**Kick-off: permanent magnet servo motor, 140 mm flange**

We make electric motors and sell through drive dealers. Their customers, builders of packaging and printing machines, need a servo motor for feed axes that also runs smoothly at a crawl. Plan for 4,000 a year.

**Fits**
- 140 mm square flange with the pilot and bolt circle of IEC 60072 FF165: pilot 130 j6, 3.5 mm high, four 11 mm holes on a 165 mm circle.
- Plain shaft end 32 k6 × 58 mm with an M12 centre thread.
- The drive's cables have an M40 power plug and a ten-contact M23 encoder plug.
- The drive runs on 400 to 480 V mains, with a link of up to 750 V. It expects absolute position over 4,096 turns.

**Duty**
- 17.5 Nm at standstill, 66 Nm peak, 6,000 rpm, and at least 10 Nm continuously at top speed, in 40 °C air.
- No coolant, and dust rules out a fan. Insulation class F, IP65.
- Rotor inertia up to 0.003 kg m².
- 1,000 N radial at the middle of the shaft end, and 200 N axial.
- 15,000 hours at a mean 3,000 rpm in ordinary duty, without regreasing.

**Size**
- At most 375 mm behind the mounting face, whichever way the cables leave, not counting their plugs, and 225 mm high.
- At most 20 kg.

Dealers will stock one version, so the fitter must be able to point the cables forward or rearward by hand. This motor has no brake, but a braked one will follow in the same length.

**Money and people**
- Factory cost up to €480, tooling up to €250,000.
- We have one winding operator per shift and nobody to lay coils in by hand.

## Design

**What fits behind a 140 mm flange**

The flange fixes the width. The customer's bolts stand on a 165 mm circle, and their heads or nuts lie behind the flange, so the body needs a channel at each corner. With a 12 mm radius in the channel, its wall comes within 69.3 mm of the axis. A 125 mm stator leaves 6.8 mm of metal there. A 130 mm stator would leave 4.3 mm and cost about a third of the body's grip on the stack.

The gap radius follows from inertia. Torque goes with D²L and inertia with D⁴L. My rotor is 70.4 mm over its band, in a 72 mm bore, so the running gap is 0.8 mm. Core and enclosed shaft give 0.0014 kg m², magnets 0.0006, the rest 0.0005: together 0.0025. A rotor a tenth wider for the same torque would reach 0.0030, the whole allowance, and take depth from the slots. With a 119 mm stack, 17.5 Nm needs 17.5 / (2π × 0.0352² × 0.119) = 19 kPa of shear at the rotor's surface, which is reasonable without a fan.

**Copper that one operator can wind**

A distributed winding in many slots runs smoothly, but its coils overlap and usually have to be inserted. I choose twelve slots and eight poles, with one coil on each tooth. A 2 mm needle lays 83 turns of 0.8 mm wire through a 3 mm slot mouth. The coil heads stand only 16 mm beyond the stack.

Four coils in parallel make a phase. A mean turn of 0.30 m gives about 0.285 ohm per phase when warm. I estimate 1.19 Nm/A, so 17.5 Nm takes 14.7 A and loses 3 × 14.7² × 0.285 = 185 W.

Twenty-four coil ends would be slow to join by hand. They are wrapped round pins in the rear former, and a ring-shaped board with four heavy copper layers joins them in a star. PPSU film lines the slots, and PPS wedges close them and separate the phases.

At 6,000 rpm the stator iron sees 400 Hz, so it is 0.35 mm M270-35A, stamped and bonded. The flux in the rotor core hardly changes, and here the cost target decides: 80 sheets of 1.5 mm plain DC01 do the work of some 340 thin electrical ones.

Twelve slots and eight poles cog 24 times a turn, every 15°. The core's two halves are the same stamping, the rear one turned over, which sets their poles 7.5° apart and cancels the main cogging term.

At 6,000 rpm each 18.3 g magnet pulls outward with about 240 N. The 0.4 mm glass fibre band sees 8 × 240 / 2π over 12 mm², about 25 MPa. The ribs between the magnets locate them for gluing.

**A grip that survives heat**

The body could be cast, but a 231 mm tube would need draft and a core. An extrusion gives the channels and cooling grooves straight from a cheap die. I use 6063-T6, bored from both ends.

It is shrunk onto the stator at 180 °C with 0.16 to 0.31 mm of interference. With the frame near 115 °C, aluminium outgrows steel by 125 × 11×10⁻⁶ × 95 = 0.13 mm. The remaining 0.03 mm still presses with about 1.8 MPa if the stack is rigid. Over 46,700 mm² at a friction of 0.1 that holds some 500 Nm, or 400 Nm when the stack gives a little, against 66 Nm. The tab on the stack therefore only sets its angle. The price is hoop stress: up to 0.31 / 125 × 69,000 = 171 MPa on a rigid stack, and I count on about 150. The alloy's minimum yield is about 170 MPa, and the thin channel walls and the tab's groove raise the stress further, so the body isn't shown to hold.

**Shaft and bearings**

The bearing centres lie 24.5 and 238.5 mm behind the face, and the radial load acts 29 mm in front of it. The front bearing takes 1,000 × 267.5 / 214 = 1,250 N, the rear one 250 N. With 200 N axially from the customer and up to 200 N of spring preload, the front one's equivalent load is about 1,500 N. A 6207, rated at about 25.5 kN, then has a fatigue life of (25.5 / 1.5)³ × 10⁶ / 180,000 = 27,000 hours at 3,000 rpm, so grease sets the limit. I specify polyurea ester grease.

The front bearing is the fixed one, so heat hardly moves the customer's coupling. Its aluminium seat loosens when warm, so a laser-cut plate clamps the outer ring. The rear bearing slides against a wave spring, with an O-ring in its seat to stop creep.

At the retaining ring's groove the C45 shaft is 33 mm thick. Bending there is 13 MPa and torsion 9 MPa before any notch effect. Even five times both makes only about 100 MPa combined, against some 200 MPa of fatigue strength, so stiffness and standard seats set the diameters. The core is pressed on and has a tongue in a keyway. If the tongue alone carried 66 Nm, its flat side would bear about 28 MPa.

From the front cap's screw heads to the coil heads, 32 mm stay free around the shaft, inside the front former's posts, for the later brake.

**Ends, seals and cables**

Front flange and rear shield carry bearings, threads and seals. At this volume gravity die castings in A356 need far less cutting than billet. They get 1.5° of draft on their outer walls and 1.2 mm of stock on machined faces. The small thin encoder cover is pressure die cast in A380. O-rings seal both spigots, the cover and the connectors, and a spring-loaded lip seals the shaft.

The encoder, connectors, magnets and bearings are bought. The encoder's taper is drawn into the shaft, and an expanding ring holds its body. Both connectors swivel through 240° by hand. Three 4 mm² leads run from the board to the M40 pins without a plug between, and a silicone grommet grips them below the swivel. Earth has its own screw. A sensor between two coil heads lets the drive trip at 150 °C.

**Building and servicing it**

The stator is wound, joined, tested and set in resin before the hot housing goes over it. The rotor is banded and balanced, then gets the front flange with its bearing, and all of that enters the stator from the front. The rear shield follows, then connectors, encoder and cover. Four screws open the cover to reach the encoder. To take the rear shield right off, the phase and sensor pins must first be released from their insert; I accept that to save a joint in the hot space.

**Against the brief**

- Flange, shaft end and plugs: met, by the sizes asked for.
- Length: met. The body ends at 312 mm, and the power connector turned rearward reaches 341 mm at worst, of 375. Height: met, 202 of 225 mm. Mass: met, 18 of 20 kg.
- Inertia: met, 0.0025 kg m².
- 17.5 Nm at standstill: to be tested. I estimate a 60 K rise in the winding.
- 66 Nm peak: to be tested, since the iron saturates. I expect 69 A.
- 10 Nm at 6,000 rpm: to be tested. I estimate 12 Nm; the full 17.5 Nm lasts only to about 4,000 rpm.
- 6,000 rpm: to be tested. It needs about 463 V. A 750 V link gives 750 / √2 = 530 V, but on plain 400 V mains the drive must weaken the field above 5,000 rpm. Whether 10 Nm remains there isn't shown: the heat of the weakening current must be worked out, or the buyer asked for a regulated 750 V link.
- Shaft loads: met, by the bearing and shaft figures above.
- 15,000 hours: to be tested. I estimate 20,000 in ordinary duty, but only 5,000 to 12,000 in steady running at the class F limit.
- IP65 and smooth crawling: to be tested.
- Class F: not met, and to be tested once the winding board is changed. The board is FR4 of a 150 °C grade, 5 K short of class F, and relies on the drive's trip. Before release it needs a laminate rated for at least 155 °C, such as glass-reinforced polyimide, which will cost more. Which laminate carries the four heavy copper layers, and whether its soldered pins last at that heat, has still to be worked out; the model has the 150 °C board.
- Absolute position: met, by the 4,096-turn encoder.
- Cables forward or rearward: met. One elbow may have to be turned aside first.
- Later brake: space kept, fit to be tested. First a brake must be chosen for the 32 mm, and its leads need two more contacts, as all six M40 pins are taken.
- No coolant or fan: met. Winding without hand insertion: met, by the needle-wound coils; whether one operator keeps up is to be tested.
- Factory cost and tooling: not costed. The extruded body, plain-steel rotor sheets and laser-cut bearing cap serve them. Both must be costed against €480 and €250,000 before release.

The weak spots are the housing's hoop stress, grease life in hot duty, and the stainless rotor end rings. The hoop stress at the channels and groove must be worked out before release, and the stamping's 0.11 mm band narrowed if the body yields. The rings' bores see about 215 to 370 MPa, above 303's minimum yield of some 190 MPa at every fit; they need a stronger non-magnetic steel.

design.py (build123d, millimetres) builds the pieces and their assembly, and ends with product, the parts list, where each made piece names the folder of its shop programs. Its other words: bodies: what moves as one, the first standing still; joins: how the copies of a body hold; joints: a tree, each at 0 in the pose drawn; after: joints that move first; holds_by: the pair that keeps a setting, or hand, or load; cables: drawn only; order: each copy with the way it comes from, and how far; show: about six seconds of the product at work; stands: false if it is held, hung or bolted down; mounted: what a wall, door or bench holds; in_place: wound, tied or threaded where it sits; carries: the load of its use; yearly: how many are made in a year; spec: the ratings, loads, sizes and flows of such a product; drives: what moves each axis; tolerances: datums, sizes and fits that matter, by piece. Part 1 of 2:

FILE: design.py
"""Permanent magnet servo motor: 140 mm flange, 17.5 Nm at standstill, 6,000 rpm, without brake.

Pieces on the motor's axis are built along their own z, which points to the rear, with y up.
A name that ends in _AT is a distance behind the mounting face. The connectors are built upright on their pad.
"""
from functools import cache
from math import cos, radians, sin, tan

from build123d import *


# ---- Frame
FRAME = 140
AXIS_HEIGHT = FRAME / 2
LENGTH = 312
LEAD_IN = 0.5
STOCK, COVER_STOCK = 1.2, 0.8  # on the machined faces of the gravity castings and of the pressure casting
DRAFT = 1.5
CAST_FILLET = 1.5
CLEARANCE = {4: 4.5, 5: 5.5, 6: 6.6}
TAP_DRILL = {3: 2.5, 4: 3.3, 5: 4.2, 6: 5, 12: 10.2}
PITCH = {3: 0.5, 4: 0.7, 5: 0.8, 6: 1, 12: 1.75}
DRILL_POINT = 140

FLANGE_T, FLANGE_CORNER = 17, 11
PILOT_D, PILOT_H = 130, 3.5  # IEC 60072 FF165, j6
MOUNT_CIRCLE, MOUNT_HOLE = 165, 11  # IEC 60072 FF165
RECESS_D, RECESS_FLOOR_D, RECESS_AT = 104, 98, 7.5
SEAL_HUB_D, SEAL_AT = 58, 4.5
SEAL_D, SEAL_W, SEAL_GRIP = 52, 7, 0.3  # DIN 3760 35 x 52 x 7
SEAL_LEDGE_D, SEAL_LEDGE_T = 48, 2.5
TIE_CIRCLE, TIE_SPREAD, TIE_THREAD = 142, 15, 6
TIE_BORE, TIE_SEAT_AT, TIE_RELIEF = 13.5, 10, 20
TIE_LENGTH, TIE_TAPPED = 20, 16
JACK_CIRCLE, JACK_THREAD, JACK_RELIEF = 131.5, 6, 11
JACK_TAPPED = 9
FLOOR_CIRCLE, FLOOR_HOLE, FLOOR_HOLES = 76.5, 3.3, 3
FLOOR_HOLE_DEPTH = 4
FLANGE_WEB_AT, FRONT_HUB_D = 14, 84
FLANGE_RIBS, RIB_T, RIB_H = 8, 5, 8

# ---- Bearing cap: the front bearing stands proud of its hub by the gap, so the cap clamps its outer ring with 3 kN or more
CAP_D, CAP_BORE, CAP_T, CAP_GAP = 100, 64, 4, 0.25
CAP_CIRCLE, CAP_BOSS, CAP_THREAD, CAP_TAPPED, CAP_SCREW_L = 85, 12, 5, 10, 12

# ---- Spigots of both shields, with a groove for an O-ring of 2 mm cord
SPIGOT_D, SPIGOT_BORE, SPIGOT_L, SPIGOT_PLAY = 130, 120, 7, 0.05
CORD, GROOVE_DEPTH, GROOVE_W, GROOVE_FROM = 2, 1.6, 2.65, 2

# ---- Housing
HOUSING_L = 231
SHIELD_AT = FLANGE_T + HOUSING_L
FLAT_W, CHANNEL_R, EDGE_R = 91, 12, 0.5
FLUTES, FLUTE_W, FLUTE_PITCH, FLUTE_FIRST, FLUTE_DEPTH = 3, 3.6, 5.4, 31.2, 3.2
RAW_BORE, SEAT_DEPTH = 123, 8
KEY_W, KEY_REACH, KEY_R, KEY_ANGLE = 6, 64.1, 1.5, 285  # a groove along the bore clocks the stator as it goes in
LABEL_L, LABEL_W, LABEL_T, LABEL_R, LABEL_AT, LABEL_DROP = 74, 31, 0.2, 1.5, 65, 4
CAUTION_L, LABEL_GAP = 46, 1

# ---- Rear shield, from its seat on the housing
PLATE_T, SHIELD_L = 7, 43
DRUM_D = 119
PAD_W = 78
FIN_T, FIN_PITCH, FIN_L = 3, 12, 33
EAR_CIRCLE, EAR_D, COVER_THREAD = 125, 10, 4
COVER_TAPPED, COVER_SCREW_L = 9, 10
ROOM_D, COVER_SEAT_DEPTH = 110, 8
REAR_HUB_D, REAR_HUB_L, SPRING_FLOOR, WEB_BORE = 63, 18, 0.4, 40
ENCODER_HUB_D, ENCODER_HUB_END = 72, 21
WINDOW_CIRCLE, WINDOW_L, WINDOW_W, PHASE_ANGLE, SENSOR_ANGLE = 90, 26, 12, 115, 285
SHIELD_BORE, SHIELD_SEAT = 11, 6  # spot faces of the shield's screws
EARTH_CIRCLE, EARTH_ANGLE, EARTH_BOSS, EARTH_SEAT, EARTH_THREAD, EARTH_TAPPED = 96, 150, 10, 25, 4, 9

# ---- Encoder cover
COVER_AT = SHIELD_AT + SHIELD_L
COVER_H = LENGTH - COVER_AT
COVER_FLANGE_T, COVER_CORNER = 3.5, 38
COVER_WALL, DOME_D, DOME_R = 3.5, 110, 8
COVER_SPIGOT_D = ROOM_D + 2

# ---- Shaft
TIP_D, TIP_L, TIP_CHAMFER = 32, 58, 1.2  # DIN 748, k6
TIP_OVER = 0.01  # the middle of k6
TIP_THREAD, TIP_TAPPED, TIP_BORE, TIP_CONE, TIP_BORE_DEPTH = 12, 28, 13, 17, 9.5  # DIN 332-2 centre hole M12
TRACK_D = 34.9  # within the 35 h11 of DIN 3760; the front bearing passes over the seal's track without scoring it
COLLAR_D, CORE_SEAT_D, NECK_D = 45, 40, 31
TAPER_D, TAPER_L, TAPER_SLOPE = 9.25, 15, 0.1  # the encoder's 1:10 taper
TAPER_THREAD, TAPER_TAPPED, REAR_CONE = 5, 12, 10.5
KEYWAY_W, KEYWAY_DEPTH = 6, 2.5
BEARING_GRIP, CORE_GRIP = 0.01, 0.05  # interference on the diameter
RING_GRIP = 0.08  # the stainless end rings outgrow the shaft when hot; they are warmed to go on
SHAFT_END_AT = 252

# ---- Bearings: bore, outside, width, and the rings' shoulders
FRONT_BORE, FRONT_D, FRONT_W, FRONT_INNER, FRONT_OUTER, FRONT_AT = 35, 72, 17, 47, 62, 16  # ISO 15, 6207
REAR_BORE, REAR_D, REAR_W, REAR_INNER, REAR_OUTER, REAR_AT = 25, 52, 15, 33.6, 44, 231  # ISO 15, 6205
FRONT_SHOULDER_D, FRONT_HUB_AT = 65, FRONT_AT + FRONT_W - CAP_GAP
CREEP_RING_AT, CREEP_GROOVE_DEPTH = 241, 1.7  # an O-ring round the rear bearing keeps its outer ring from creeping, and lets it slide with 40 N
BALL = 0.38  # a ball's radius, as a share of the difference between the shoulders
SHAFT_CLIP_D, SHAFT_CLIP_T, SHAFT_CLIP_B = 33, 1.5, 3.9  # DIN 471 35 x 1.5
CLIP_PLAY = 0.1
# The wave spring is 3.6 high when free and sits at 2.4, so 0.5 of tolerance and heat leave it 80 to 200 N.
WAVE_D, WAVE_BORE, WAVE_T, WAVES = 51.5, 44, 0.6, 4
WAVE_PRELOAD = 0.2

# ---- Stator: 12 slots, 8 poles; the frame leaves room for the optional brake
STACK_AT, STACK_L, SHEET_T = 90, 119, 0.35
SHEETS = round(STACK_L / SHEET_T)
PACK = 34  # sheets that are bonded at a time
PACKS = SHEETS // PACK
STACK_END_AT = STACK_AT + STACK_L
STATOR_D, STATOR_BORE = 125, 72
# The housing is shrunk on at 180 C and then bears 150 MPa. At the 150 C trip it outgrows the stack by 0.13, and the rest still holds 400 Nm.
STATOR_GRIP = 0.2  # 0.16 at the least
RIM_BAND = [0, 0.11]  # the die is cut to the lower limit, and the sheet grows as it wears
SLOTS, TOOTH_W, SLOT_FROM, SLOT_TO, SLOT_MOUTH, SLOT_R = 12, 10, 38.5, 54, 3, 1
HALF_PITCH = 180 / SLOTS
PEG_CIRCLE, PEG_HOLE, PEG_D, PEG_L = 116, 3.5, 3, 3
# Uneven, so that former and board fit one way only
PEG_ANGLES, POST_ANGLES, PILOT_ANGLES = (30, 150, 240, 300), (75, 135, 225, 345), (15, 195)
LINER_T, LINER_OUT, WEDGE_T, WEDGE_W, WEDGE_LEAD = 0.3, 3, 1, 9.2, 3
LIP_MOUTH, LIP_BEND = 3.4, 0.6  # the liner's lips cover the tooth tips, and the wedge laps them
BLADE_T, BLADE_DRAFT = 2, 0.6  # the wedge's blade goes into the needle's lane, between the two phases of a slot
SLOT_PLAY = 0.05  # liners and wedges slide in, and the resin fills the gap
LINED = SLOT_PLAY + LINER_T
# A needle 2 wide lays the wire. Its copper fills 43% of the lined slot, and with the enamel 65% of the 76 mm2 on each side of the lane.
NEEDLE_LANE, TURNS, WIRE_D = 2.5, 83, 0.8
COIL_FROM, COIL_OUT = 39.9, 3.5
FORMER_D, FORMER_BORE, FORMER_T, FORMER_RIM_H = 121, 110.5, 2, 8
HORN_FROM, HORN_W, HORN_H = 36.3, 11.5, 12.5
POST_CIRCLE, POST_D, POST_H, POST_HOLE, POST_CORE, POST_DRAFT = 115, 5.8, 21, 2.3, 10, 0.6
PILOT_POST_D, PILOT_POST_H, PILOT_POINT = 3, 28, 2  # two of them find the board before the terminals do
# The winder wraps each end of a coil round a terminal pin in the rear former
TERMINAL_CIRCLE, TERMINAL_SPREAD, TERMINAL_D, TERMINAL_L, TERMINAL_GRIP = 114, 4.5, 1.5, 21, 0.02
TERMINAL_BOSS, TERMINAL_BOSS_H, TERMINAL_FLOOR, WRAPS = 4, 10, 3, 3
BOARD_D, BOARD_BORE, BOARD_T, BOARD_HOLE, HOLE_OVER = 121, 68, 1.6, 3.2, 0.4
BOARD_AT = STACK_END_AT + POST_H
SENSOR_RADIUS, SENSOR_D, SENSOR_L, SENSOR_TIP_L = 47, 4.6, 21, 2.5  # over its two sleeves

# ---- Leads, over their insulation
PHASE_LEAD, PHASE_STRANDS, PHASE_RADIUS, PHASE_PITCH = 4.6, 2.6, 43.5, 7.5
SENSOR_LEAD, ENCODER_LEAD = 1.8, 4.5
# The grommet lines the way under the power connector. Its web grips each lead, so the swivel's twist and pull end there.
GROMMET_L, GROMMET_WALL, GROMMET_FLANGE_D, GROMMET_FLANGE_T, GROMMET_SEAT = 20.5, 1.5, 25, 2, 1.7
GROMMET_WEB_FROM, GROMMET_WEB_TO, GROMMET_GRIP = 8, 11, 0.2
PHASE_LANE_RADIUS, SENSOR_LANE_RADIUS, SENSOR_LANE_ANGLES = 4.5, 7.6, (122, 148)

# ---- Rotor
CORE_D, CORE_L, MAGNET_D, BAND_T = 62, 120, 69.6, 0.4
CORE_AT = STACK_AT + (STACK_L - CORE_L) / 2
CORE_END_AT = CORE_AT + CORE_L
CORE_SHEET_T = 1.5  # the magnets' flux stands still in the core, so thick sheets of plain steel do
CORE_SHEETS = round(CORE_L / CORE_SHEET_T)
CORE_BORE_BAND = [-0.05, 0.025]  # the widest bore still grips the shaft
CORE_SPARE = 3  # each half is stacked to its height within 0.75, and the rear end ring is pressed up to whatever length they make
POLES, MAGNET_RINGS, MAGNET_ARC, MAGNET_EDGE = 8, 4, 38, 0.5
MAGNET_PITCH = CORE_L / MAGNET_RINGS
MAGNET_L = MAGNET_PITCH - 0.5  # glue fills the rest
POLE_RIB_W, POLE_RIB_H, POLE_RIB_R = 3.6, 1.5, 0.5  # each magnet lies between two ribs, with 0.1 of play
# The poles stand off the tongue by this angle. The core's rear half goes on turned over, and the halves cancel each other's cogging.
SKEW = 360 / 24 / 4
RING_D, RING_T = 68, 5
PUTTY_CIRCLE, PUTTY_W, PUTTY_H, PUTTY_ARC = 57, 8, 3, 64  # makes up for the keyway's 80 g mm; each rotor gets its own amount

# ---- Encoder, from the shaft's end
ENCODER_D, ENCODER_END = 56, 46
ENCODER_FLOAT = 1.5  # the taper sets the encoder's depth, so its body keeps clear of the floor
ENCODER_FROM = SHIELD_AT + PLATE_T + LEAD_IN + ENCODER_FLOAT - SHAFT_END_AT
COUPLING_D, COUPLING_L, COUPLING_T, COUPLING_SPREAD = 65, 11, 0.7, 0.06
ENCODER_SHAFT_D, ENCODER_SCREW_SEAT, ENCODER_SCREW_L = 14, 25, 50
SOCKET_ANGLE, SOCKET_AT, SOCKET_W, SOCKET_T, SOCKET_DEPTH, SOCKET_PLUG_L = 58, 22, 13, 6, 5, 13
PLUG_PLAY, BARB = 0.1, 0.4

# ---- Connectors, from the pad
SWIVEL_AT = 271
WAY_DEPTH = 26  # of the leads' ways through the pad
POWER_X, POWER_TURN = 17.5, 22
POWER_BASE, POWER_HOLES, POWER_THREAD, POWER_TAPPED, POWER_WAY = 40, 32, 4, 8, 22
POWER_BASE_T, POWER_COLLAR_D, POWER_COLLAR_H, POWER_NECK_D = 3.5, 40, 21, 28
POWER_HEAD_W, POWER_HEAD_R, POWER_HEAD_BACK, POWER_HEAD_FRONT, POWER_TOP, POWER_SHOULDER = 34, 14, 20, 14, 62, 3.5
POWER_BARREL_FROM, GUSSET_W, GUSSET_H, GUSSET_L = 25, 6, 3, 10
POWER_AXIS, POWER_BARREL_D, POWER_RING_D, POWER_RING_FROM, POWER_RING_TO = 39, 41, 43.5, 48, 53
POWER_SHELL_D, POWER_SHELL_BORE, POWER_MOUTH, POWER_INSERT_FACE = 40, 37, 67, 45  # M40 x 1.5
POWER_PIN_D, POWER_PIN_CIRCLE, POWER_PIN_TIP, THIN_PIN_D, THIN_PIN_OFFSET = 3.6, 13, 61, 2, 7.7
SIGNAL_X, SIGNAL_TURN = -22, 8
SIGNAL_BASE, SIGNAL_HOLES, SIGNAL_THREAD, SIGNAL_TAPPED, SIGNAL_WAY = 28, 22.6, 3, 7, 15  # the encoder's plug passes the way
SIGNAL_BASE_T, SIGNAL_COLLAR_D, SIGNAL_COLLAR_H, SIGNAL_NECK_D = 3, 23, 9, 19
SIGNAL_HEAD_W, SIGNAL_HEAD_R, SIGNAL_TOP, SIGNAL_SHOULDER, SIGNAL_HEAD_FRONT = 26, 9, 40.5, 2.5, 19
SIGNAL_AXIS, SIGNAL_BARREL_D, SIGNAL_BARREL_TO = 24.5, 24.5, 21
SIGNAL_SHELL_D, SIGNAL_NOSE_D, SIGNAL_SHELL_BORE, SIGNAL_THREAD_TO, SIGNAL_MOUTH = 23, 21.5, 19, 31, 36.5  # M23 x 1
SIGNAL_PINS, SIGNAL_PIN_D, SIGNAL_PIN_CIRCLE, SIGNAL_BOSS_D, SIGNAL_WELL = 10, 1, 12.5, 9, 7
LID_RIM, LID_SEAM, POWER_LATCH, SIGNAL_LATCH = 2, 0.4, 8, 12  # each elbow's back is a latched lid
FOOT_CORD, FOOT_GROOVE, SWIVEL_PLAY = 1.5, 1.2, 0.05

BASE = (Align.CENTER, Align.CENTER, Align.MIN)
TOP = (Align.CENTER, Align.CENTER, Align.MAX)


def polar(radius, angle):
    return radius * cos(radians(angle)), radius * sin(radians(angle))


def lean(depth, draft=DRAFT):
    """What a drafted wall loses over this depth."""
    return depth * tan(radians(draft))


DIAGONALS = (45, 135, 225, 315)
MOUNT_SPOTS = [polar(MOUNT_CIRCLE / 2, a) for a in DIAGONALS]
JACK_SPOTS = [polar(JACK_CIRCLE / 2, a) for a in DIAGONALS]
EAR_SPOTS = [polar(EAR_CIRCLE / 2, a) for a in DIAGONALS]
TIE_SPOTS = [polar(TIE_CIRCLE / 2, a + side * TIE_SPREAD) for a in DIAGONALS for side in (-1, 1)]
SHIELD_SPOTS = [(x, y) for x, y in TIE_SPOTS if abs(x) > abs(y)]
FLOOR_SPOTS = [polar(FLOOR_CIRCLE / 2, 180 + k * 360 / FLOOR_HOLES) for k in range(FLOOR_HOLES)]
CAP_SPOTS = [polar(CAP_CIRCLE / 2, a) for a in DIAGONALS]
EARTH_SPOT = polar(EARTH_CIRCLE / 2, EARTH_ANGLE)
POST_SPOTS = [polar(POST_CIRCLE / 2, a) for a in POST_ANGLES]
PEG_SPOTS = [polar(PEG_CIRCLE / 2, a) for a in PEG_ANGLES]
PILOT_SPOTS = [polar(POST_CIRCLE / 2, a) for a in PILOT_ANGLES]
TEETH = [k * 360 / SLOTS for k in range(SLOTS)]
COIL_PADS = [[polar(TERMINAL_CIRCLE / 2, a + side * TERMINAL_SPREAD) for side in (-1, 1)] for a in TEETH]
TERMINAL_SPOTS = sum(COIL_PADS, [])


def square_spots(pitch):
    return [(sx * pitch / 2, sy * pitch / 2) for sx, sy in ((1, 1), (-1, 1), (-1, -1), (1, -1))]


def pad_spots(x, pitch=None):
    """A connector's centre, or its four screws, on the shield's pad: (x, z) of the shield."""
    return [(-x + u, SWIVEL_AT - SHIELD_AT + v) for u, v in (square_spots(pitch) if pitch else [(0, 0)])]


def outline(points, plane=Plane.XY):
    """A closed sketch through (u, v) or (u, v, radius) corners."""
    with BuildSketch() as sketch:
        Polygon(*[p[:2] for p in points], align=None)
        for u, v, *radius in points:
            if radius:
                fillet(sketch.vertices().sort_by_distance((u, v, 0))[0], radius[0])
    return plane * sketch.sketch


def half_section(points):
    """The (radius, z) section of a round shape."""
    return outline(points, Plane.XZ)


def drilled(thread, tapped):
    """Full-diameter depth of the tap drill: the tap runs 1.5 pitches past the thread and keeps clear of the floor."""
    return tapped + 3 * PITCH[thread]


def point(diameter):
    return diameter / 2 / tan(radians(DRILL_POINT / 2))


@cache
def tapped_hole(thread, tapped):
    """The room of a blind tapped hole with a countersunk mouth, from z = 0 down."""
    r, core, deep = thread / 2, TAP_DRILL[thread] / 2, drilled(thread, tapped)
    with BuildPart() as hole:
        revolve(half_section([(0, 0), (r + LEAD_IN, 0), (r, -LEAD_IN), (r, -tapped), (core, -tapped), (core, -deep), (0, -deep - point(2 * core))]),
                Axis.Z)
    return hole.part


def facing_front(z):
    """A work plane at z whose holes run toward the rear."""
    return Plane((0, 0, z), x_dir=(1, 0, 0), z_dir=(0, 0, -1))


def mirrored(spots):
    """Spots of the xy plane as they lie on a plane that faces the front."""
    return [(x, -y) for x, y in spots]


def spigot(diameter, seat, way):
    """A spigot's outline from its tip to its seat at z = seat, without the groove; it points along way."""
    r, tip = (diameter - SPIGOT_PLAY) / 2, seat + way * SPIGOT_L
    return [(r - LEAD_IN, tip), (r, tip - way * LEAD_IN), (r, seat)]


def groove_middle(seat, way):
    return seat + way * (GROOVE_FROM + GROOVE_W / 2)


def ring_groove(diameter, seat, way):
    middle, root = groove_middle(seat, way), diameter / 2 - GROOVE_DEPTH
    return half_section([(root, middle - GROOVE_W / 2), (diameter / 2, middle - GROOVE_W / 2), (diameter / 2, middle + GROOVE_W / 2),
                         (root, middle + GROOVE_W / 2)])


def beyond(contour, r=None, z=None):
    """The section of what turning takes off: a contour, closed by way of a radius or a face that lies in the air."""
    (r0, z0), (r1, z1) = contour[0], contour[-1]
    way_back = [(r, z1), (r, z0)] if z is None else [(r1, z), (r0, z)]
    return half_section(contour + way_back)


# ---- Turned contours, (radius, z), each from the end that the tool enters
SWING = FRAME * 0.7  # a radius clear of the corners
FLANGE_FACE = [(RECESS_D / 2 - 2, -PILOT_H), (PILOT_D / 2 - LEAD_IN, -PILOT_H), (PILOT_D / 2, LEAD_IN - PILOT_H), (PILOT_D / 2, 0), (SWING, 0)]
FLANGE_BACK = [(SPIGOT_BORE / 2 - 1, FLANGE_T + SPIGOT_L), *spigot(SPIGOT_D, FLANGE_T, 1), (SWING, FLANGE_T)]
SEAL_SEAT = [(SEAL_HUB_D / 2 + 1, SEAL_AT - 1), (SEAL_HUB_D / 2 + 1, SEAL_AT), (SEAL_D / 2 + LEAD_IN, SEAL_AT), (SEAL_D / 2, SEAL_AT + LEAD_IN),
             (SEAL_D / 2, SEAL_AT + SEAL_W), (SEAL_LEDGE_D / 2 - 2, SEAL_AT + SEAL_W)]
LEDGE_END_AT = SEAL_AT + SEAL_W + SEAL_LEDGE_T
FRONT_SEAT = [(CAP_CIRCLE / 2 + CAP_BOSS / 2 + 1, FRONT_HUB_AT), (FRONT_D / 2 + LEAD_IN, FRONT_HUB_AT), (FRONT_D / 2, FRONT_HUB_AT - 2 * LEAD_IN),
              (FRONT_D / 2, FRONT_AT), (FRONT_SHOULDER_D / 2, FRONT_AT), (FRONT_SHOULDER_D / 2, LEDGE_END_AT), (SEAL_LEDGE_D / 2, LEDGE_END_AT),
              (SEAL_LEDGE_D / 2, SEAL_AT + SEAL_W - 2)]
HOUSING_FRONT = [(SPIGOT_D / 2 + LEAD_IN, 0), (SPIGOT_D / 2, 2 * LEAD_IN), (SPIGOT_D / 2, SEAT_DEPTH), (RAW_BORE / 2 - 1, SEAT_DEPTH)]
HOUSING_REAR = [(SPIGOT_D / 2 + LEAD_IN, HOUSING_L), (SPIGOT_D / 2, HOUSING_L - 2 * LEAD_IN), (SPIGOT_D / 2, HOUSING_L - SEAT_DEPTH),
                (STATOR_D / 2 + 1, HOUSING_L - SEAT_DEPTH), (STATOR_D / 2, HOUSING_L - SEAT_DEPTH - 2), (STATOR_D / 2, STACK_AT - FLANGE_T),
                (RAW_BORE / 2 - 1, STACK_AT - FLANGE_T)]
SHIELD_FACE = [(SPIGOT_BORE / 2 - 1, -SPIGOT_L), *spigot(SPIGOT_D, 0, -1), (SWING, 0)]
REAR_SEAT = [(REAR_HUB_D / 2 + 1, -REAR_HUB_L), (REAR_D / 2 + 1, -REAR_HUB_L), (REAR_D / 2, 1 - REAR_HUB_L), (REAR_D / 2, SPRING_FLOOR),
             (WEB_BORE / 2 - 1, SPRING_FLOOR)]
CREEP_GROOVE = [CREEP_RING_AT - SHIELD_AT + side * GROOVE_W / 2 for side in (-1, 1)]
COVER_SEAT = [(SWING, SHIELD_L), (COVER_SPIGOT_D / 2 + LEAD_IN, SHIELD_L), (COVER_SPIGOT_D / 2, SHIELD_L - 2 * LEAD_IN),
              (COVER_SPIGOT_D / 2, SHIELD_L - COVER_SEAT_DEPTH), (ROOM_D / 2 - 1, SHIELD_L - COVER_SEAT_DEPTH)]
ENCODER_SEAT = [(COUPLING_D / 2 + LEAD_IN, ENCODER_HUB_END), (COUPLING_D / 2, ENCODER_HUB_END - LEAD_IN), (COUPLING_D / 2, PLATE_T + LEAD_IN),
                (COUPLING_D / 2 - 3, PLATE_T + LEAD_IN)]
COVER_FACE = [(DOME_D / 2 - COVER_WALL - 1, -SPIGOT_L), *spigot(COVER_SPIGOT_D, 0, -1), (EAR_CIRCLE / 2 + EAR_D, 0)]
FRONT_R, REAR_R, CORE_SEAT_R = (FRONT_BORE + BEARING_GRIP) / 2, (REAR_BORE + BEARING_GRIP) / 2, (CORE_SEAT_D + CORE_GRIP) / 2
TIP_R, RING_BORE_R = (TIP_D + TIP_OVER) / 2, CORE_SEAT_R - RING_GRIP / 2
COLLAR_END_AT, CORE_SEAT_END_AT = CORE_AT - RING_T, CORE_END_AT + RING_T + CORE_SPARE
SHAFT_FRONT = [(TIP_R - TIP_CHAMFER, -TIP_L), (TIP_R, TIP_CHAMFER - TIP_L), (TIP_R, 0), (FRONT_R - LEAD_IN, 0), (FRONT_R, 1.5),
               (FRONT_R, FRONT_AT + FRONT_W), (COLLAR_D / 2 - LEAD_IN, FRONT_AT + FRONT_W), (COLLAR_D / 2, FRONT_AT + FRONT_W + LEAD_IN),
               (COLLAR_D / 2, COLLAR_END_AT)]
SHAFT_REAR = [(REAR_R - 1, SHAFT_END_AT), (REAR_R, SHAFT_END_AT - 1), (REAR_R, REAR_AT), (NECK_D / 2, REAR_AT), (NECK_D / 2, CORE_SEAT_END_AT),
              (CORE_SEAT_R - LEAD_IN, CORE_SEAT_END_AT), (CORE_SEAT_R, CORE_SEAT_END_AT - 1.5), (CORE_SEAT_R, COLLAR_END_AT)]
SHAFT_GROOVE = (FRONT_AT - SHAFT_CLIP_T - CLIP_PLAY, FRONT_AT)
SEAL_TRACK = (0, SHAFT_GROOVE[0])
TAPER_END_D = TAPER_D - TAPER_SLOPE * TAPER_L


def flange_casting():
    """The front flange as it leaves the die, which parts at the mounting face."""
    pilot, hub, rim, tip = PILOT_D / 2 + STOCK, FRONT_HUB_D / 2, SPIGOT_BORE / 2, FLANGE_T + SPIGOT_L + STOCK
    seal, seat, ledge = SEAL_D / 2 - STOCK, FRONT_D / 2 - STOCK, SEAL_LEDGE_D / 2 - STOCK
    floor, end = SEAL_AT + SEAL_W - STOCK, FRONT_HUB_AT + STOCK
    shoulder, apron = FRONT_SHOULDER_D / 2 - STOCK, PILOT_D / 2 + 4
    with BuildPart() as casting:
        with BuildSketch(Plane.XY.offset(-STOCK)):
            RectangleRounded(FRAME, FRAME, FLANGE_CORNER)
        extrude(amount=FLANGE_T + 2 * STOCK, taper=DRAFT)
        Cylinder(rim + 2, 3 * FLANGE_T, mode=Mode.SUBTRACT)
        revolve(half_section([
            (seal, SEAL_AT - STOCK), (SEAL_HUB_D / 2 - lean(3, 5), SEAL_AT - STOCK), (SEAL_HUB_D / 2, RECESS_AT, 1),
            (RECESS_FLOOR_D / 2, RECESS_AT, CAST_FILLET), (RECESS_D / 2, -PILOT_H - STOCK), (pilot, -PILOT_H - STOCK),
            (pilot + lean(SPIGOT_L), -STOCK, CAST_FILLET), (apron, -STOCK), (apron, FLANGE_T + STOCK),
            (pilot + lean(SPIGOT_L), FLANGE_T + STOCK, CAST_FILLET), (pilot, tip), (rim, tip),
            (rim - lean(tip - FLANGE_WEB_AT, 3), FLANGE_WEB_AT, 2 * CAST_FILLET),
            (hub + lean(end - FLANGE_WEB_AT, 2), FLANGE_WEB_AT, 2 * CAST_FILLET), (hub, end), (seat, end),
            (seat - lean(end - FRONT_AT, 2), FRONT_AT + STOCK, CAST_FILLET), (shoulder, FRONT_AT + STOCK),
            (shoulder - 1, LEDGE_END_AT + STOCK, CAST_FILLET), (ledge, LEDGE_END_AT + STOCK), (ledge - lean(5, 3), floor),
            (seal - lean(SEAL_W, 3), floor, 1)]), Axis.Z)
        with BuildSketch(Plane.XY.offset(FLANGE_WEB_AT - 1)):
            with PolarLocations((hub + rim) / 2, FLANGE_RIBS):
                Rectangle(rim - hub + 4, RIB_T)
        extrude(amount=RIB_H + 1, taper=2 * DRAFT)
        fillet(casting.edges(Select.NEW), CAST_FILLET)
        # Bosses for the cap's screws
        with BuildSketch(Plane.XY.offset(FLANGE_WEB_AT - 1)):
            with Locations(*CAP_SPOTS):
                Circle(CAP_BOSS / 2 + lean(end - FLANGE_WEB_AT + 1, 2))
        extrude(amount=end - FLANGE_WEB_AT + 1, taper=2)
    return casting.part


def make_front_flange():
    with BuildPart() as flange:
        add(flange_casting())
        revolve(beyond(FLANGE_FACE, z=-2 * PILOT_H), Axis.Z, mode=Mode.SUBTRACT)
        revolve(beyond(SEAL_SEAT, z=0), Axis.Z, mode=Mode.SUBTRACT)
        revolve(beyond(FLANGE_BACK, z=FRONT_HUB_AT), Axis.Z, mode=Mode.SUBTRACT)
        revolve(beyond([(FRONT_SEAT[0][0], FRONT_HUB_AT + 2), *FRONT_SEAT], r=0), Axis.Z, mode=Mode.SUBTRACT)
        revolve(ring_groove(SPIGOT_D, FLANGE_T, 1), Axis.Z, mode=Mode.SUBTRACT)
        with Locations((0, 0, FRONT_HUB_AT)), Locations(*CAP_SPOTS):
            add(tapped_hole(CAP_THREAD, CAP_TAPPED), mode=Mode.SUBTRACT)
        with Locations(*MOUNT_SPOTS):
            Cylinder(MOUNT_HOLE / 2, FLANGE_T, align=BASE, mode=Mode.SUBTRACT)
        with Locations(*TIE_SPOTS):
            Cylinder(TIE_RELIEF / 2, PILOT_H, align=TOP, mode=Mode.SUBTRACT)
            Cylinder(TIE_BORE / 2, TIE_SEAT_AT, align=BASE, mode=Mode.SUBTRACT)
            Cylinder(CLEARANCE[TIE_THREAD] / 2, FLANGE_T, align=BASE, mode=Mode.SUBTRACT)
        with Locations(facing_front(0)), Locations(*JACK_SPOTS):
            Cylinder(JACK_RELIEF / 2, PILOT_H, align=BASE, mode=Mode.SUBTRACT)
            add(tapped_hole(JACK_THREAD, JACK_TAPPED), mode=Mode.SUBTRACT)
        with Locations((0, 0, RECESS_AT)), Locations(*FLOOR_SPOTS):
            Cylinder(FLOOR_HOLE / 2, FLOOR_HOLE_DEPTH, align=BASE, mode=Mode.SUBTRACT)
    return flange.part


def make_bearing_cap():
    with BuildPart() as cap:
        with BuildSketch():
            Circle(CAP_D / 2)
            Circle(CAP_BORE / 2, mode=Mode.SUBTRACT)
            with Locations(*CAP_SPOTS):
                Circle(CLEARANCE[CAP_THREAD] / 2, mode=Mode.SUBTRACT)
        extrude(amount=CAP_T)
    return cap.part


def cross_outline(edge):
    """The body's outline: a square with a rounded channel in each corner for the mounting bolts."""
    a, b = FRAME / 2, FLAT_W / 2
    corner = [(a, b, edge), (b, b, CHANNEL_R), (b, a, edge)]
    return outline([(x * c - y * s, x * s + y * c, r) for c, s in ((1, 0), (0, 1), (-1, 0), (0, -1)) for x, y, r in corner])


def housing_profile():
    """The extruded section."""
    with BuildSketch() as profile:
        add(cross_outline(EDGE_R))
        flutes = [side * (FLUTE_FIRST + k * FLUTE_PITCH) for side in (-1, 1) for k in range(FLUTES)]
        with PolarLocations(FRAME / 2, 4), Locations(*[(0, across) for across in flutes]):
            RectangleRounded(2 * FLUTE_DEPTH, FLUTE_W, 1, mode=Mode.SUBTRACT)
        Circle(RAW_BORE / 2, mode=Mode.SUBTRACT)
        with PolarLocations(RAW_BORE / 2, 1, KEY_ANGLE):
            RectangleRounded(2 * KEY_REACH - RAW_BORE, KEY_W, KEY_R, mode=Mode.SUBTRACT)
    return profile.sketch


def make_housing():
    with BuildPart() as housing:
        extrude(housing_profile(), HOUSING_L)
        revolve(beyond(HOUSING_FRONT, r=0), Axis.Z, mode=Mode.SUBTRACT)
        revolve(beyond(HOUSING_REAR, r=0), Axis.Z, mode=Mode.SUBTRACT)
        with Locations(facing_front(0)), Locations(*TIE_SPOTS):
            add(tapped_hole(TIE_THREAD, TIE_TAPPED), mode=Mode.SUBTRACT)
        with Locations((0, 0, HOUSING_L)), Locations(*SHIELD_SPOTS):
            add(tapped_hole(TIE_THREAD, TIE_TAPPED), mode=Mode.SUBTRACT)
    return housing.part


def shield_casting():
    """The rear shield as it leaves the die, which parts at the seat on the housing."""
    end, rim, spig = SHIELD_L + STOCK, SPIGOT_BORE / 2, SPIGOT_D / 2 + STOCK
    hub, seat, nose, tip = REAR_HUB_D / 2, REAR_D / 2 - STOCK, -REAR_HUB_L - STOCK, -SPIGOT_L - STOCK
    ring, socket, foot, apron = ENCODER_HUB_D / 2, COUPLING_D / 2 - STOCK, lean(SHIELD_L - PLATE_T), SPIGOT_D / 2 + 3.5
    boss = EARTH_BOSS / 2 + lean(EARTH_SEAT - PLATE_T, 3)
    with BuildPart() as casting:
        extrude(Plane.XY.offset(-STOCK) * cross_outline(2), PLATE_T + STOCK, dir=(0, 0, 1), taper=DRAFT)
        revolve(half_section([(0, 0), (apron, 0), (apron, PLATE_T), (DRUM_D / 2 + foot, PLATE_T, CAST_FILLET), (DRUM_D / 2 - lean(STOCK), end),
                              (0, end)]), Axis.Z)
        with BuildSketch(Plane.XY.offset(PLATE_T)):
            with Locations(*EAR_SPOTS[2:]):
                Circle(EAR_D / 2 + foot)
            # The upper ears run into the pad
            SlotCenterPoint((0, EAR_SPOTS[0][1]), EAR_SPOTS[0], EAR_D + 2 * foot)
        extrude(amount=end - PLATE_T, taper=DRAFT)
        with BuildSketch(Plane.XY.offset(PLATE_T)):
            with GridLocations(FRAME - 12, FIN_PITCH, 2, 2):
                Rectangle(12 - 2 * lean(PLATE_T + STOCK), FIN_T + 2 * lean(FIN_L - PLATE_T))
        extrude(amount=FIN_L - PLATE_T, taper=DRAFT)
        fillet(casting.edges(Select.NEW), CAST_FILLET)
        with BuildSketch(Plane.XY.offset(-STOCK)):
            with Locations((0, FRAME / 2 + STOCK + lean(SHIELD_L))):
                Rectangle(PAD_W + 2 * lean(SHIELD_L), FRAME / 4, align=(Align.CENTER, Align.MAX))
        extrude(amount=end + STOCK, taper=DRAFT)
        # The encoder's room, with the hub of its coupling
        revolve(half_section([
            (0, -STOCK), (WEB_BORE / 2, -STOCK), (WEB_BORE / 2 + lean(PLATE_T, 3), PLATE_T),
            (socket - lean(ENCODER_HUB_END - PLATE_T, 3), PLATE_T, 1), (socket, ENCODER_HUB_END), (ring, ENCODER_HUB_END),
            (ring + lean(ENCODER_HUB_END - PLATE_T, 3), PLATE_T, CAST_FILLET), (ROOM_D / 2 - lean(end - PLATE_T, 2), PLATE_T, CAST_FILLET),
            (ROOM_D / 2, end), (0, end)]), Axis.Z, mode=Mode.SUBTRACT)
        revolve(half_section([(seat, nose), (hub, nose), (hub + lean(REAR_HUB_L, 3), -STOCK, 2 * CAST_FILLET),
                              (rim - lean(SPIGOT_L, 3), -STOCK, CAST_FILLET), (rim, tip), (spig, tip), (spig + lean(SPIGOT_L), -STOCK, CAST_FILLET),
                              (apron, -STOCK), (apron, 1), (seat - 3, 1), (seat - 3, -STOCK), (seat - lean(REAR_HUB_L, 2), -STOCK, 1)]), Axis.Z)
        with BuildSketch(Plane.XY.offset(PLATE_T)):
            with Locations(Rot(Z=EARTH_ANGLE) * Pos(EARTH_CIRCLE / 2, 0)):
                Circle(boss)
                Rectangle(EARTH_BOSS, 2 * boss, align=(Align.MIN, Align.CENTER))
        extrude(amount=EARTH_SEAT + STOCK - PLATE_T, taper=2 * DRAFT)
        with BuildSketch(facing_front(PLATE_T)):
            for angle in (PHASE_ANGLE, SENSOR_ANGLE):
                with Locations(Rot(Z=-angle) * Pos(WINDOW_CIRCLE / 2, 0)):
                    RectangleRounded(WINDOW_W, WINDOW_L, 3)
        extrude(amount=PLATE_T + STOCK, taper=2 * DRAFT, mode=Mode.SUBTRACT)
    return casting.part


def make_rear_shield():
    pad = Plane((0, FRAME / 2, 0), x_dir=(1, 0, 0), z_dir=(0, 1, 0))
    with BuildPart() as shield:
        add(shield_casting())
        revolve(beyond(SHIELD_FACE, z=-REAR_HUB_L), Axis.Z, mode=Mode.SUBTRACT)
        revolve(beyond(REAR_SEAT, z=-2 * REAR_HUB_L), Axis.Z, mode=Mode.SUBTRACT)
        revolve(beyond([(REAR_D / 2 + CREEP_GROOVE_DEPTH, z) for z in CREEP_GROOVE], r=0), Axis.Z, mode=Mode.SUBTRACT)
        revolve(ring_groove(SPIGOT_D, 0, -1), Axis.Z, mode=Mode.SUBTRACT)
        revolve(beyond(COVER_SEAT, z=2 * SHIELD_L), Axis.Z, mode=Mode.SUBTRACT)
        revolve(beyond(ENCODER_SEAT, r=0), Axis.Z, mode=Mode.SUBTRACT)
        with Locations(pad):
            Box(FRAME, 3 * SHIELD_L, PLATE_T, align=BASE, mode=Mode.SUBTRACT)
        for x, way, holes, thread, tapped in ((POWER_X, POWER_WAY, POWER_HOLES, POWER_THREAD, POWER_TAPPED),
                                              (SIGNAL_X, SIGNAL_WAY, SIGNAL_HOLES, SIGNAL_THREAD, SIGNAL_TAPPED)):
            with Locations(pad), Locations(*mirrored(pad_spots(x))):
                Cylinder(way / 2, WAY_DEPTH, align=TOP, mode=Mode.SUBTRACT)
            with Locations(pad), Locations(*mirrored(pad_spots(x, holes))):
                add(tapped_hole(thread, tapped), mode=Mode.SUBTRACT)
        with Locations(pad), Locations(*mirrored(pad_spots(POWER_X))):
            Cylinder(GROMMET_FLANGE_D / 2, GROMMET_SEAT, align=TOP, mode=Mode.SUBTRACT)
        with Locations(*SHIELD_SPOTS):
            Cylinder(CLEARANCE[TIE_THREAD] / 2, PLATE_T, align=BASE, mode=Mode.SUBTRACT)
            with Locations((0, 0, SHIELD_SEAT)):
                Cylinder(SHIELD_BORE / 2, SHIELD_L, align=BASE, mode=Mode.SUBTRACT)
        with Locations((0, 0, SHIELD_L)), Locations(*EAR_SPOTS):
            add(tapped_hole(COVER_THREAD, COVER_TAPPED), mode=Mode.SUBTRACT)
        with Locations((*EARTH_SPOT, EARTH_SEAT)):
            Cylinder(EARTH_BOSS / 2 + LEAD_IN, 2 * STOCK, align=BASE, mode=Mode.SUBTRACT)
            add(tapped_hole(EARTH_THREAD, EARTH_TAPPED), mode=Mode.SUBTRACT)
    return shield.part


def cover_room():
    """The hollow of the cover, from the spigot's tip to the roof."""
    r, roof = DOME_D / 2 - COVER_WALL, COVER_H - COVER_WALL
    return half_section([(0, -SPIGOT_L - COVER_STOCK), (r + lean(SPIGOT_L, 2), -SPIGOT_L - COVER_STOCK),
                         (r - lean(roof, 2), roof, DOME_R - COVER_WALL), (0, roof)])


def cover_casting():
    """The encoder cover as it leaves the die, which parts at the flange's face."""
    spig, tip = COVER_SPIGOT_D / 2 + COVER_STOCK, -SPIGOT_L - COVER_STOCK
    with BuildPart() as casting:
        with BuildSketch(Plane.XY.offset(-COVER_STOCK)):
            RectangleRounded(DRUM_D, DRUM_D, COVER_CORNER)
        extrude(amount=COVER_FLANGE_T + COVER_STOCK, taper=DRAFT)
        revolve(half_section([(0, tip), (spig, tip), (spig + lean(SPIGOT_L), -COVER_STOCK, 0.8), (DOME_D / 2 + 3.5, -COVER_STOCK),
                              (DOME_D / 2 + 3.5, COVER_FLANGE_T), (DOME_D / 2, COVER_FLANGE_T, 1),
                              (DOME_D / 2 - lean(COVER_H - COVER_FLANGE_T, 2), COVER_H, DOME_R), (0, COVER_H)]), Axis.Z)
        revolve(cover_room(), Axis.Z, mode=Mode.SUBTRACT)
    return casting.part


def make_encoder_cover():
    with BuildPart() as cover:
        add(cover_casting())
        revolve(beyond(COVER_FACE, z=-2 * SPIGOT_L), Axis.Z, mode=Mode.SUBTRACT)
        revolve(ring_groove(COVER_SPIGOT_D, 0, -1), Axis.Z, mode=Mode.SUBTRACT)
        with Locations(*EAR_SPOTS):
            Cylinder(CLEARANCE[COVER_THREAD] / 2, COVER_FLANGE_T, align=BASE, mode=Mode.SUBTRACT)
    return cover.part


def centre_depth(mouth):
    """Depth to the apex of a 60 degree centre."""
    return mouth / 2 / tan(radians(30))


def make_shaft():
    with BuildPart() as shaft:
        revolve(half_section([(0, -TIP_L), *SHAFT_FRONT, *SHAFT_REAR[::-1], (0, SHAFT_END_AT)]), Axis.Z)
        revolve(beyond([(SHAFT_CLIP_D / 2, z) for z in SHAFT_GROOVE], r=FRONT_BORE), Axis.Z, mode=Mode.SUBTRACT)
        revolve(beyond([(TRACK_D / 2, z) for z in SEAL_TRACK], r=FRONT_BORE), Axis.Z, mode=Mode.SUBTRACT)
        with Locations(facing_front(-TIP_L)):
            Cylinder(TIP_BORE / 2, TIP_BORE_DEPTH, align=TOP, mode=Mode.SUBTRACT)
            Cone(0, TIP_CONE / 2, centre_depth(TIP_CONE), align=TOP, mode=Mode.SUBTRACT)
            add(tapped_hole(TIP_THREAD, TIP_TAPPED), mode=Mode.SUBTRACT)
        revolve(beyond([(TAPER_D / 2, SHAFT_END_AT), (TAPER_END_D / 2, SHAFT_END_AT - TAPER_L)], r=0), Axis.Z, mode=Mode.SUBTRACT)
        with Locations((0, 0, SHAFT_END_AT)):
            Cone(0, REAR_CONE / 2, centre_depth(REAR_CONE), align=TOP, mode=Mode.SUBTRACT)
            add(tapped_hole(TAPER_THREAD, TAPER_L + TAPER_TAPPED), mode=Mode.SUBTRACT)
        with BuildSketch(Plane.XZ.offset(KEYWAY_DEPTH - CORE_SEAT_D / 2)):
            SlotCenterPoint((0, (CORE_AT + CORE_SEAT_END_AT) / 2), (0, CORE_AT), KEYWAY_W)
        extrude(amount=-2 * KEYWAY_DEPTH, mode=Mode.SUBTRACT)
    return shaft.part


def sticker(length):
    with BuildPart() as label:
        with BuildSketch():
            RectangleRounded(length, LABEL_W, LABEL_R)
        extrude(amount=LABEL_T)
    return label.part


def make_rating_label():
    return sticker(LABEL_L)


def make_caution_label():
    return sticker(CAUTION_L)


POWER_LANES = [polar(PHASE_LANE_RADIUS, a) for a in (90, 180, 270, 0)]  # U, V, W, earth
SENSOR_LANES = [polar(SENSOR_LANE_RADIUS, a) for a in SENSOR_LANE_ANGLES]


def make_lead_grommet():
    """From the pad down. The connector's base squeezes its flange, and its skirt covers the way's inner edge."""
    r, bore, flange = (POWER_WAY + GROMMET_GRIP) / 2, POWER_WAY / 2 - GROMMET_WALL, GROMMET_FLANGE_D / 2 - LEAD_IN / 2
    top = GROMMET_FLANGE_T - GROMMET_SEAT
    with BuildPart() as grommet:
        revolve(half_section([(0, -GROMMET_WEB_FROM), (bore, -GROMMET_WEB_FROM, 0.5), (bore, top), (flange, top), (flange, -GROMMET_SEAT),
                              (r, -GROMMET_SEAT), (r, -GROMMET_L, 0.7), (bore, -GROMMET_L, 0.7), (bore, -GROMMET_WEB_TO, 0.5),
                              (0, -GROMMET_WEB_TO)]), Axis.Z)
        for lanes, lead in ((POWER_LANES, PHASE_LEAD), (SENSOR_LANES, SENSOR_LEAD)):
            with Locations(*lanes):
                Cylinder((lead - GROMMET_GRIP) / 2, GROMMET_L, align=TOP, mode=Mode.SUBTRACT)
    return grommet.part


# ---- Connectors: bought swivel receptacles, mouth toward -y


def along_mouth(height):
    """The plane through a connector's swivel whose z runs out of the mouth."""
    return Plane((0, 0, height), x_dir=(1, 0, 0), z_dir=(0, -1, 0))


def connector_base(side, thick, holes, thread, collar, height, neck, way):
    with BuildPart() as base:
        with BuildSketch():
            RectangleRounded(side, side, (side - holes) / 2)
        extrude(amount=thick)
        Cylinder(collar / 2 - 0.1, height, align=BASE)
        chamfer(base.edges().group_by(Axis.Z)[-1], 1)
        if height > 4 * thick:
            revolve(beyond([(collar / 2, height - 6), (collar / 2 - LEAD_IN, height - 5.5), (collar / 2, height - 5)], r=collar), Axis.Z,
                    mode=Mode.SUBTRACT)
        with Locations(*square_spots(holes)):
            Cylinder(thread / 2 + 0.25, thick, align=BASE, mode=Mode.SUBTRACT)
            with Locations((0, 0, thick)):
                Cylinder(thread + 0.25, height, align=BASE, mode=Mode.SUBTRACT)
        Cylinder(way / 2, height, align=BASE, mode=Mode.SUBTRACT)
        with Locations((0, 0, thick)):
            Cylinder(neck / 2 + SWIVEL_PLAY, height, align=BASE, mode=Mode.SUBTRACT)
        revolve(beyond([(way / 2 + 2, 0), (way / 2 + 2, FOOT_GROOVE), (way / 2 + 4, FOOT_GROOVE), (way / 2 + 4, 0)], z=-1), Axis.Z,
                mode=Mode.SUBTRACT)
    return base.part


def connector_head(width, corner, back, front, seat, axis, barrel, top, shoulder, latch):
    """An elbow's crowned block: round at the back, and tapering into its barrel at the front."""
    r, mouth = width / 2, along_mouth(axis)
    with BuildPart() as head:
        extrude(outline([(r, back, corner), (-r, back, corner), (-r, -front), (r, -front)]), top + 1, dir=(0, 0, 1))
        with BuildSketch(Plane.XZ) as section:
            with BuildLine():
                ThreePointArc((-r, top - shoulder), (0, top), (r, top - shoulder))
                Polyline((r, top - shoulder), (r, seat + 1), (-r, seat + 1), (-r, top - shoulder))
            make_face()
            fillet(section.vertices(), 3)
        extrude(amount=width, both=True, mode=Mode.INTERSECT)
        revolve(mouth * half_section([(barrel / 2 - 1, front + 1), (width, front + 1), (width, front - 2 * (width - barrel / 2))]),
                Axis(mouth.origin, mouth.z_dir), mode=Mode.SUBTRACT)
        # The lid's seam runs round the crown and down both sides, and its latch lies between two notches
        with BuildSketch(Plane.XY.offset(top - shoulder - 2)):
            for inset, mode in ((LID_RIM, Mode.ADD), (LID_RIM + LID_SEAM, Mode.SUBTRACT)):
                add(outline([(r - inset, back - inset, corner - inset), (inset - r, back - inset, corner - inset), (inset - r, back - corner - 1),
                             (r - inset, back - corner - 1)]), mode=mode)
            with Locations((0, back - corner - 1 + LID_SEAM / 2)), GridLocations(width - LID_RIM, 0, 2, 1):
                Rectangle(LID_RIM, LID_SEAM)
        extrude(amount=2 * shoulder + 2, mode=Mode.SUBTRACT)
        with Locations((0, back - corner - 1 + LID_SEAM / 2, seat)), GridLocations(width, 0, 2, 1):
            Box(2 * LID_SEAM, LID_SEAM, top, align=BASE, mode=Mode.SUBTRACT)
        with Locations((0, back - 1, top)), GridLocations(latch, 0, 2, 1):
            Box(1.5, 4 * LID_RIM, 2 * shoulder + 2, mode=Mode.SUBTRACT)
        with Locations((0, 0, seat)):
            Cylinder(r - 0.5, axis - seat, align=BASE)
    return head.part


def make_power_base():
    return connector_base(POWER_BASE, POWER_BASE_T, POWER_HOLES, POWER_THREAD, POWER_COLLAR_D, POWER_COLLAR_H, POWER_NECK_D, POWER_WAY)


def make_power_elbow():
    mouth = along_mouth(POWER_AXIS)
    with BuildPart() as elbow:
        add(connector_head(POWER_HEAD_W, POWER_HEAD_R, POWER_HEAD_BACK, POWER_HEAD_FRONT, POWER_COLLAR_H, POWER_AXIS, POWER_BARREL_D, POWER_TOP,
                           POWER_SHOULDER, POWER_LATCH))
        with Locations((0, 0, POWER_BASE_T)):
            Cylinder(POWER_NECK_D / 2, POWER_COLLAR_H, align=BASE)
        r, ring, waist = POWER_BARREL_D / 2, POWER_RING_D / 2, POWER_HEAD_W / 2 - 1
        revolve(mouth * half_section([(0, 0), (waist, 0), (waist, POWER_HEAD_FRONT - 2), (waist + 1.5, POWER_BARREL_FROM - 1),
                                      (r, POWER_BARREL_FROM + 1, 1.5), (r, POWER_RING_FROM - 1), (ring, POWER_RING_FROM, 1), (ring, POWER_RING_TO, 1),
                                      (0, POWER_RING_TO)]), Axis(mouth.origin, mouth.z_dir))
        with BuildPart(mouth):
            gusset = half_section([(waist, POWER_BARREL_FROM), (r + GUSSET_H, POWER_BARREL_FROM), (r - 0.5, POWER_BARREL_FROM + GUSSET_L),
                                   (waist, POWER_BARREL_FROM + GUSSET_L)])
            with PolarLocations(0, 4, 45):
                add(extrude(gusset, GUSSET_W / 2, both=True, mode=Mode.PRIVATE))
        Cylinder(POWER_WAY / 2, POWER_AXIS + POWER_WAY / 2, align=BASE, mode=Mode.SUBTRACT)
        with Locations(mouth):
            Cylinder(POWER_NECK_D / 2, POWER_RING_TO, align=BASE, mode=Mode.SUBTRACT)
            with Locations((0, 0, POWER_INSERT_FACE - 12)):
                Cylinder(POWER_SHELL_BORE / 2, POWER_RING_TO, align=BASE, mode=Mode.SUBTRACT)
    return elbow.part

def make_power_shell():
    r, bore = POWER_SHELL_D / 2, POWER_SHELL_BORE / 2
    with BuildPart() as shell:
        revolve(half_section([(bore, POWER_RING_TO), (r, POWER_RING_TO), (r, POWER_MOUTH - 2.5), (r - 0.7, POWER_MOUTH - 1.8), (r - 0.7, POWER_MOUTH),
                              (bore, POWER_MOUTH)]), Axis.Z)
    return shell.part


POWER_PIN_SPOTS = [polar(POWER_PIN_CIRCLE / 2, a) for a in (90, 180, 270, 0)]  # U, V, W, earth
THIN_PIN_SPOTS = [(-THIN_PIN_OFFSET, side * THIN_PIN_OFFSET) for side in (1, -1)]  # temperature sensor
PIN_ROOT = POWER_INSERT_FACE - 14


def make_power_insert():
    bore = POWER_SHELL_BORE / 2
    with BuildPart() as insert:
        revolve(half_section([(0, POWER_INSERT_FACE - 12), (bore, POWER_INSERT_FACE - 12), (bore, POWER_MOUTH - 1), (bore - 1, POWER_MOUTH - 1),
                              (bore - 1, POWER_INSERT_FACE), (0, POWER_INSERT_FACE)]), Axis.Z)
        with Locations((0, bore - 1.5, POWER_INSERT_FACE)):
            Box(2.5, 2, POWER_MOUTH - POWER_INSERT_FACE - 2, align=BASE)  # the plug's key
        with Locations(*POWER_PIN_SPOTS):
            Cylinder(POWER_PIN_D / 2, POWER_MOUTH, align=BASE, mode=Mode.SUBTRACT)
        with Locations(*THIN_PIN_SPOTS):
            Cylinder(THIN_PIN_D / 2, POWER_MOUTH, align=BASE, mode=Mode.SUBTRACT)
    return insert.part


def contact(diameter, root, tip):
    with BuildPart() as pin:
        revolve(half_section([(0, root), (diameter / 2, root), (diameter / 2, tip, 0.4 * diameter), (0, tip)]), Axis.Z)
    return pin.part


def make_power_pin():
    return contact(POWER_PIN_D, PIN_ROOT, POWER_PIN_TIP)


def make_sensor_pin():
    return contact(THIN_PIN_D, PIN_ROOT, POWER_PIN_TIP - 1)


def make_signal_base():
    return connector_base(SIGNAL_BASE, SIGNAL_BASE_T, SIGNAL_HOLES, SIGNAL_THREAD, SIGNAL_COLLAR_D, SIGNAL_COLLAR_H, SIGNAL_NECK_D, SIGNAL_WAY)


def make_signal_elbow():
    mouth = along_mouth(SIGNAL_AXIS)
    with BuildPart() as elbow:
        add(connector_head(SIGNAL_HEAD_W, SIGNAL_HEAD_R, SIGNAL_HEAD_W / 2, SIGNAL_HEAD_FRONT, SIGNAL_COLLAR_H, SIGNAL_AXIS, SIGNAL_BARREL_D,
                           SIGNAL_TOP, SIGNAL_SHOULDER, SIGNAL_LATCH))
        with Locations((0, 0, SIGNAL_BASE_T)):
            Cylinder(SIGNAL_NECK_D / 2, SIGNAL_COLLAR_H, align=BASE)
        revolve(mouth * half_section([(0, 0), (SIGNAL_BARREL_D / 2, 0), (SIGNAL_BARREL_D / 2, SIGNAL_BARREL_TO, 1), (0, SIGNAL_BARREL_TO)]),
                Axis(mouth.origin, mouth.z_dir))
        Cylinder(SIGNAL_WAY / 2, SIGNAL_AXIS + SIGNAL_WAY / 2, align=BASE, mode=Mode.SUBTRACT)
        with Locations(mouth):
            Cylinder(SIGNAL_SHELL_BORE / 2, SIGNAL_BARREL_TO, align=BASE, mode=Mode.SUBTRACT)
    return elbow.part


def make_signal_shell():
    r, nose, bore = SIGNAL_SHELL_D / 2, SIGNAL_NOSE_D / 2, SIGNAL_SHELL_BORE / 2
    with BuildPart() as shell:
        revolve(half_section([(bore, SIGNAL_BARREL_TO), (r, SIGNAL_BARREL_TO), (r, SIGNAL_THREAD_TO), (nose, SIGNAL_THREAD_TO + r - nose),
                              (nose, SIGNAL_MOUTH, 0.5), (bore, SIGNAL_MOUTH)]), Axis.Z)
    return shell.part


SIGNAL_PIN_SPOTS = [polar(SIGNAL_PIN_CIRCLE / 2, 90 + k * 360 / SIGNAL_PINS) for k in range(SIGNAL_PINS)]
SIGNAL_ROOT = SIGNAL_BARREL_TO - 3


def make_signal_insert():
    face = SIGNAL_MOUTH - LEAD_IN
    with BuildPart() as insert:
        with Locations((0, 0, SIGNAL_ROOT)):
            Cylinder(SIGNAL_SHELL_BORE / 2, face - SIGNAL_ROOT, align=BASE)
        with BuildSketch(Plane.XY.offset(face)):
            Circle(SIGNAL_PIN_CIRCLE / 2 + 1)
            with Locations(*SIGNAL_PIN_SPOTS):
                Circle(1.7)
            Circle(SIGNAL_BOSS_D / 2, mode=Mode.SUBTRACT)
            # The key slot in the boss
            Rectangle(4, 1, align=(Align.CENTER, Align.MAX))
            Rectangle(1, 2.2, align=(Align.CENTER, Align.MIN))
        extrude(amount=-SIGNAL_WELL, mode=Mode.SUBTRACT)
        with Locations(*SIGNAL_PIN_SPOTS):
            Cylinder(SIGNAL_PIN_D / 2, SIGNAL_MOUTH, align=BASE, mode=Mode.SUBTRACT)
    return insert.part


def make_signal_pin():
    return contact(SIGNAL_PIN_D, SIGNAL_ROOT, SIGNAL_MOUTH - 2.5)


# ---- Stator. A slot's sketch has x along the slot's middle, a coil's has x along its tooth.
WIDENING, ACROSS = tan(radians(HALF_PITCH)), cos(radians(HALF_PITCH))
SLOT_ANGLES = [a + HALF_PITCH for a in TEETH]


def slot_half(x, inset=0):
    """Half the width of a slot between two parallel-sided teeth."""
    return x * WIDENING - (TOOTH_W / 2 + inset) / ACROSS


def both_sides(half):
    return half + [(u, -v, *radius) for u, v, *radius in reversed(half)]


def turned(spots, angle):
    c, s = polar(1, angle)
    return [(u * c - v * s, u * s + v * c, *radius) for u, v, *radius in spots]


SLOT = both_sides([(STATOR_BORE / 2 - 2, SLOT_MOUTH / 2), (SLOT_FROM, SLOT_MOUTH / 2, 0.3), (SLOT_FROM, slot_half(SLOT_FROM), 0.3),
                   (SLOT_TO, slot_half(SLOT_TO), SLOT_R)])
TAB_W, TAB_REACH, TAB_R = KEY_W - 0.5, KEY_REACH - 0.4, KEY_R - 0.5


def make_stator_lamination():
    with BuildPart() as sheet:
        with BuildSketch():
            Circle((STATOR_D + STATOR_GRIP) / 2)
            with PolarLocations(STATOR_D / 2, 1, KEY_ANGLE):
                RectangleRounded(2 * TAB_REACH - STATOR_D, TAB_W, TAB_R)
            Circle(STATOR_BORE / 2, mode=Mode.SUBTRACT)
            with PolarLocations(0, SLOTS, HALF_PITCH):
                add(outline(SLOT), mode=Mode.SUBTRACT)
            with Locations(*PEG_SPOTS):
                Circle(PEG_HOLE / 2, mode=Mode.SUBTRACT)
        extrude(amount=SHEET_T)
    return sheet.part


LINER_FROM, LINER_TO = SLOT_FROM + SLOT_PLAY, SLOT_TO - SLOT_PLAY
LINER_L = STACK_L + 2 * LINER_OUT


def make_slot_liner():
    lip, floor = SLOT_FROM + LINED, SLOT_TO - LINED
    outer = both_sides([(LINER_FROM, LIP_MOUTH / 2), (LINER_FROM, slot_half(LINER_FROM, SLOT_PLAY), LIP_BEND),
                        (LINER_TO, slot_half(LINER_TO, SLOT_PLAY), SLOT_R)])
    inner = both_sides([(lip, LIP_MOUTH / 2), (lip, slot_half(lip, LINED), LIP_BEND - LINER_T), (floor, slot_half(floor, LINED), SLOT_R - LINER_T)])
    with BuildPart() as liner:
        extrude(outline(outer + inner[::-1]), LINER_L, dir=(0, 0, 1))
    return liner.part


WEDGE_FROM = SLOT_FROM + LINED + SLOT_PLAY
BLADE_H = SLOT_TO - LINED - WEDGE_FROM - WEDGE_T - 2 * SLOT_PLAY


def make_slot_wedge():
    """A bar that shuts the slot's mouth at z = 0, and under it a blade that parts the two coils. Both ends are pointed, to lead it in."""
    end, side, root = LINER_L / 2, WEDGE_W / 2, BLADE_T / 2
    section = both_sides([(0, side), (WEDGE_T, side), (WEDGE_T, root, WEDGE_T / 2), (WEDGE_T + BLADE_H, root - lean(BLADE_H, BLADE_DRAFT))])
    plan = both_sides([(-end, root), (WEDGE_LEAD - end, side + 1), (end - WEDGE_LEAD, side + 1), (end, root)])
    with BuildPart() as wedge:
        extrude(outline(section, Plane((0, 0, 0), x_dir=(0, 0, -1), z_dir=(1, 0, 0))), end, both=True)
        extrude(outline(plan), WEDGE_T + BLADE_H, dir=(0, 0, -1), taper=2 * BLADE_DRAFT, mode=Mode.INTERSECT)
    return wedge.part


COIL_CORE = TOOTH_W / 2 + LINED
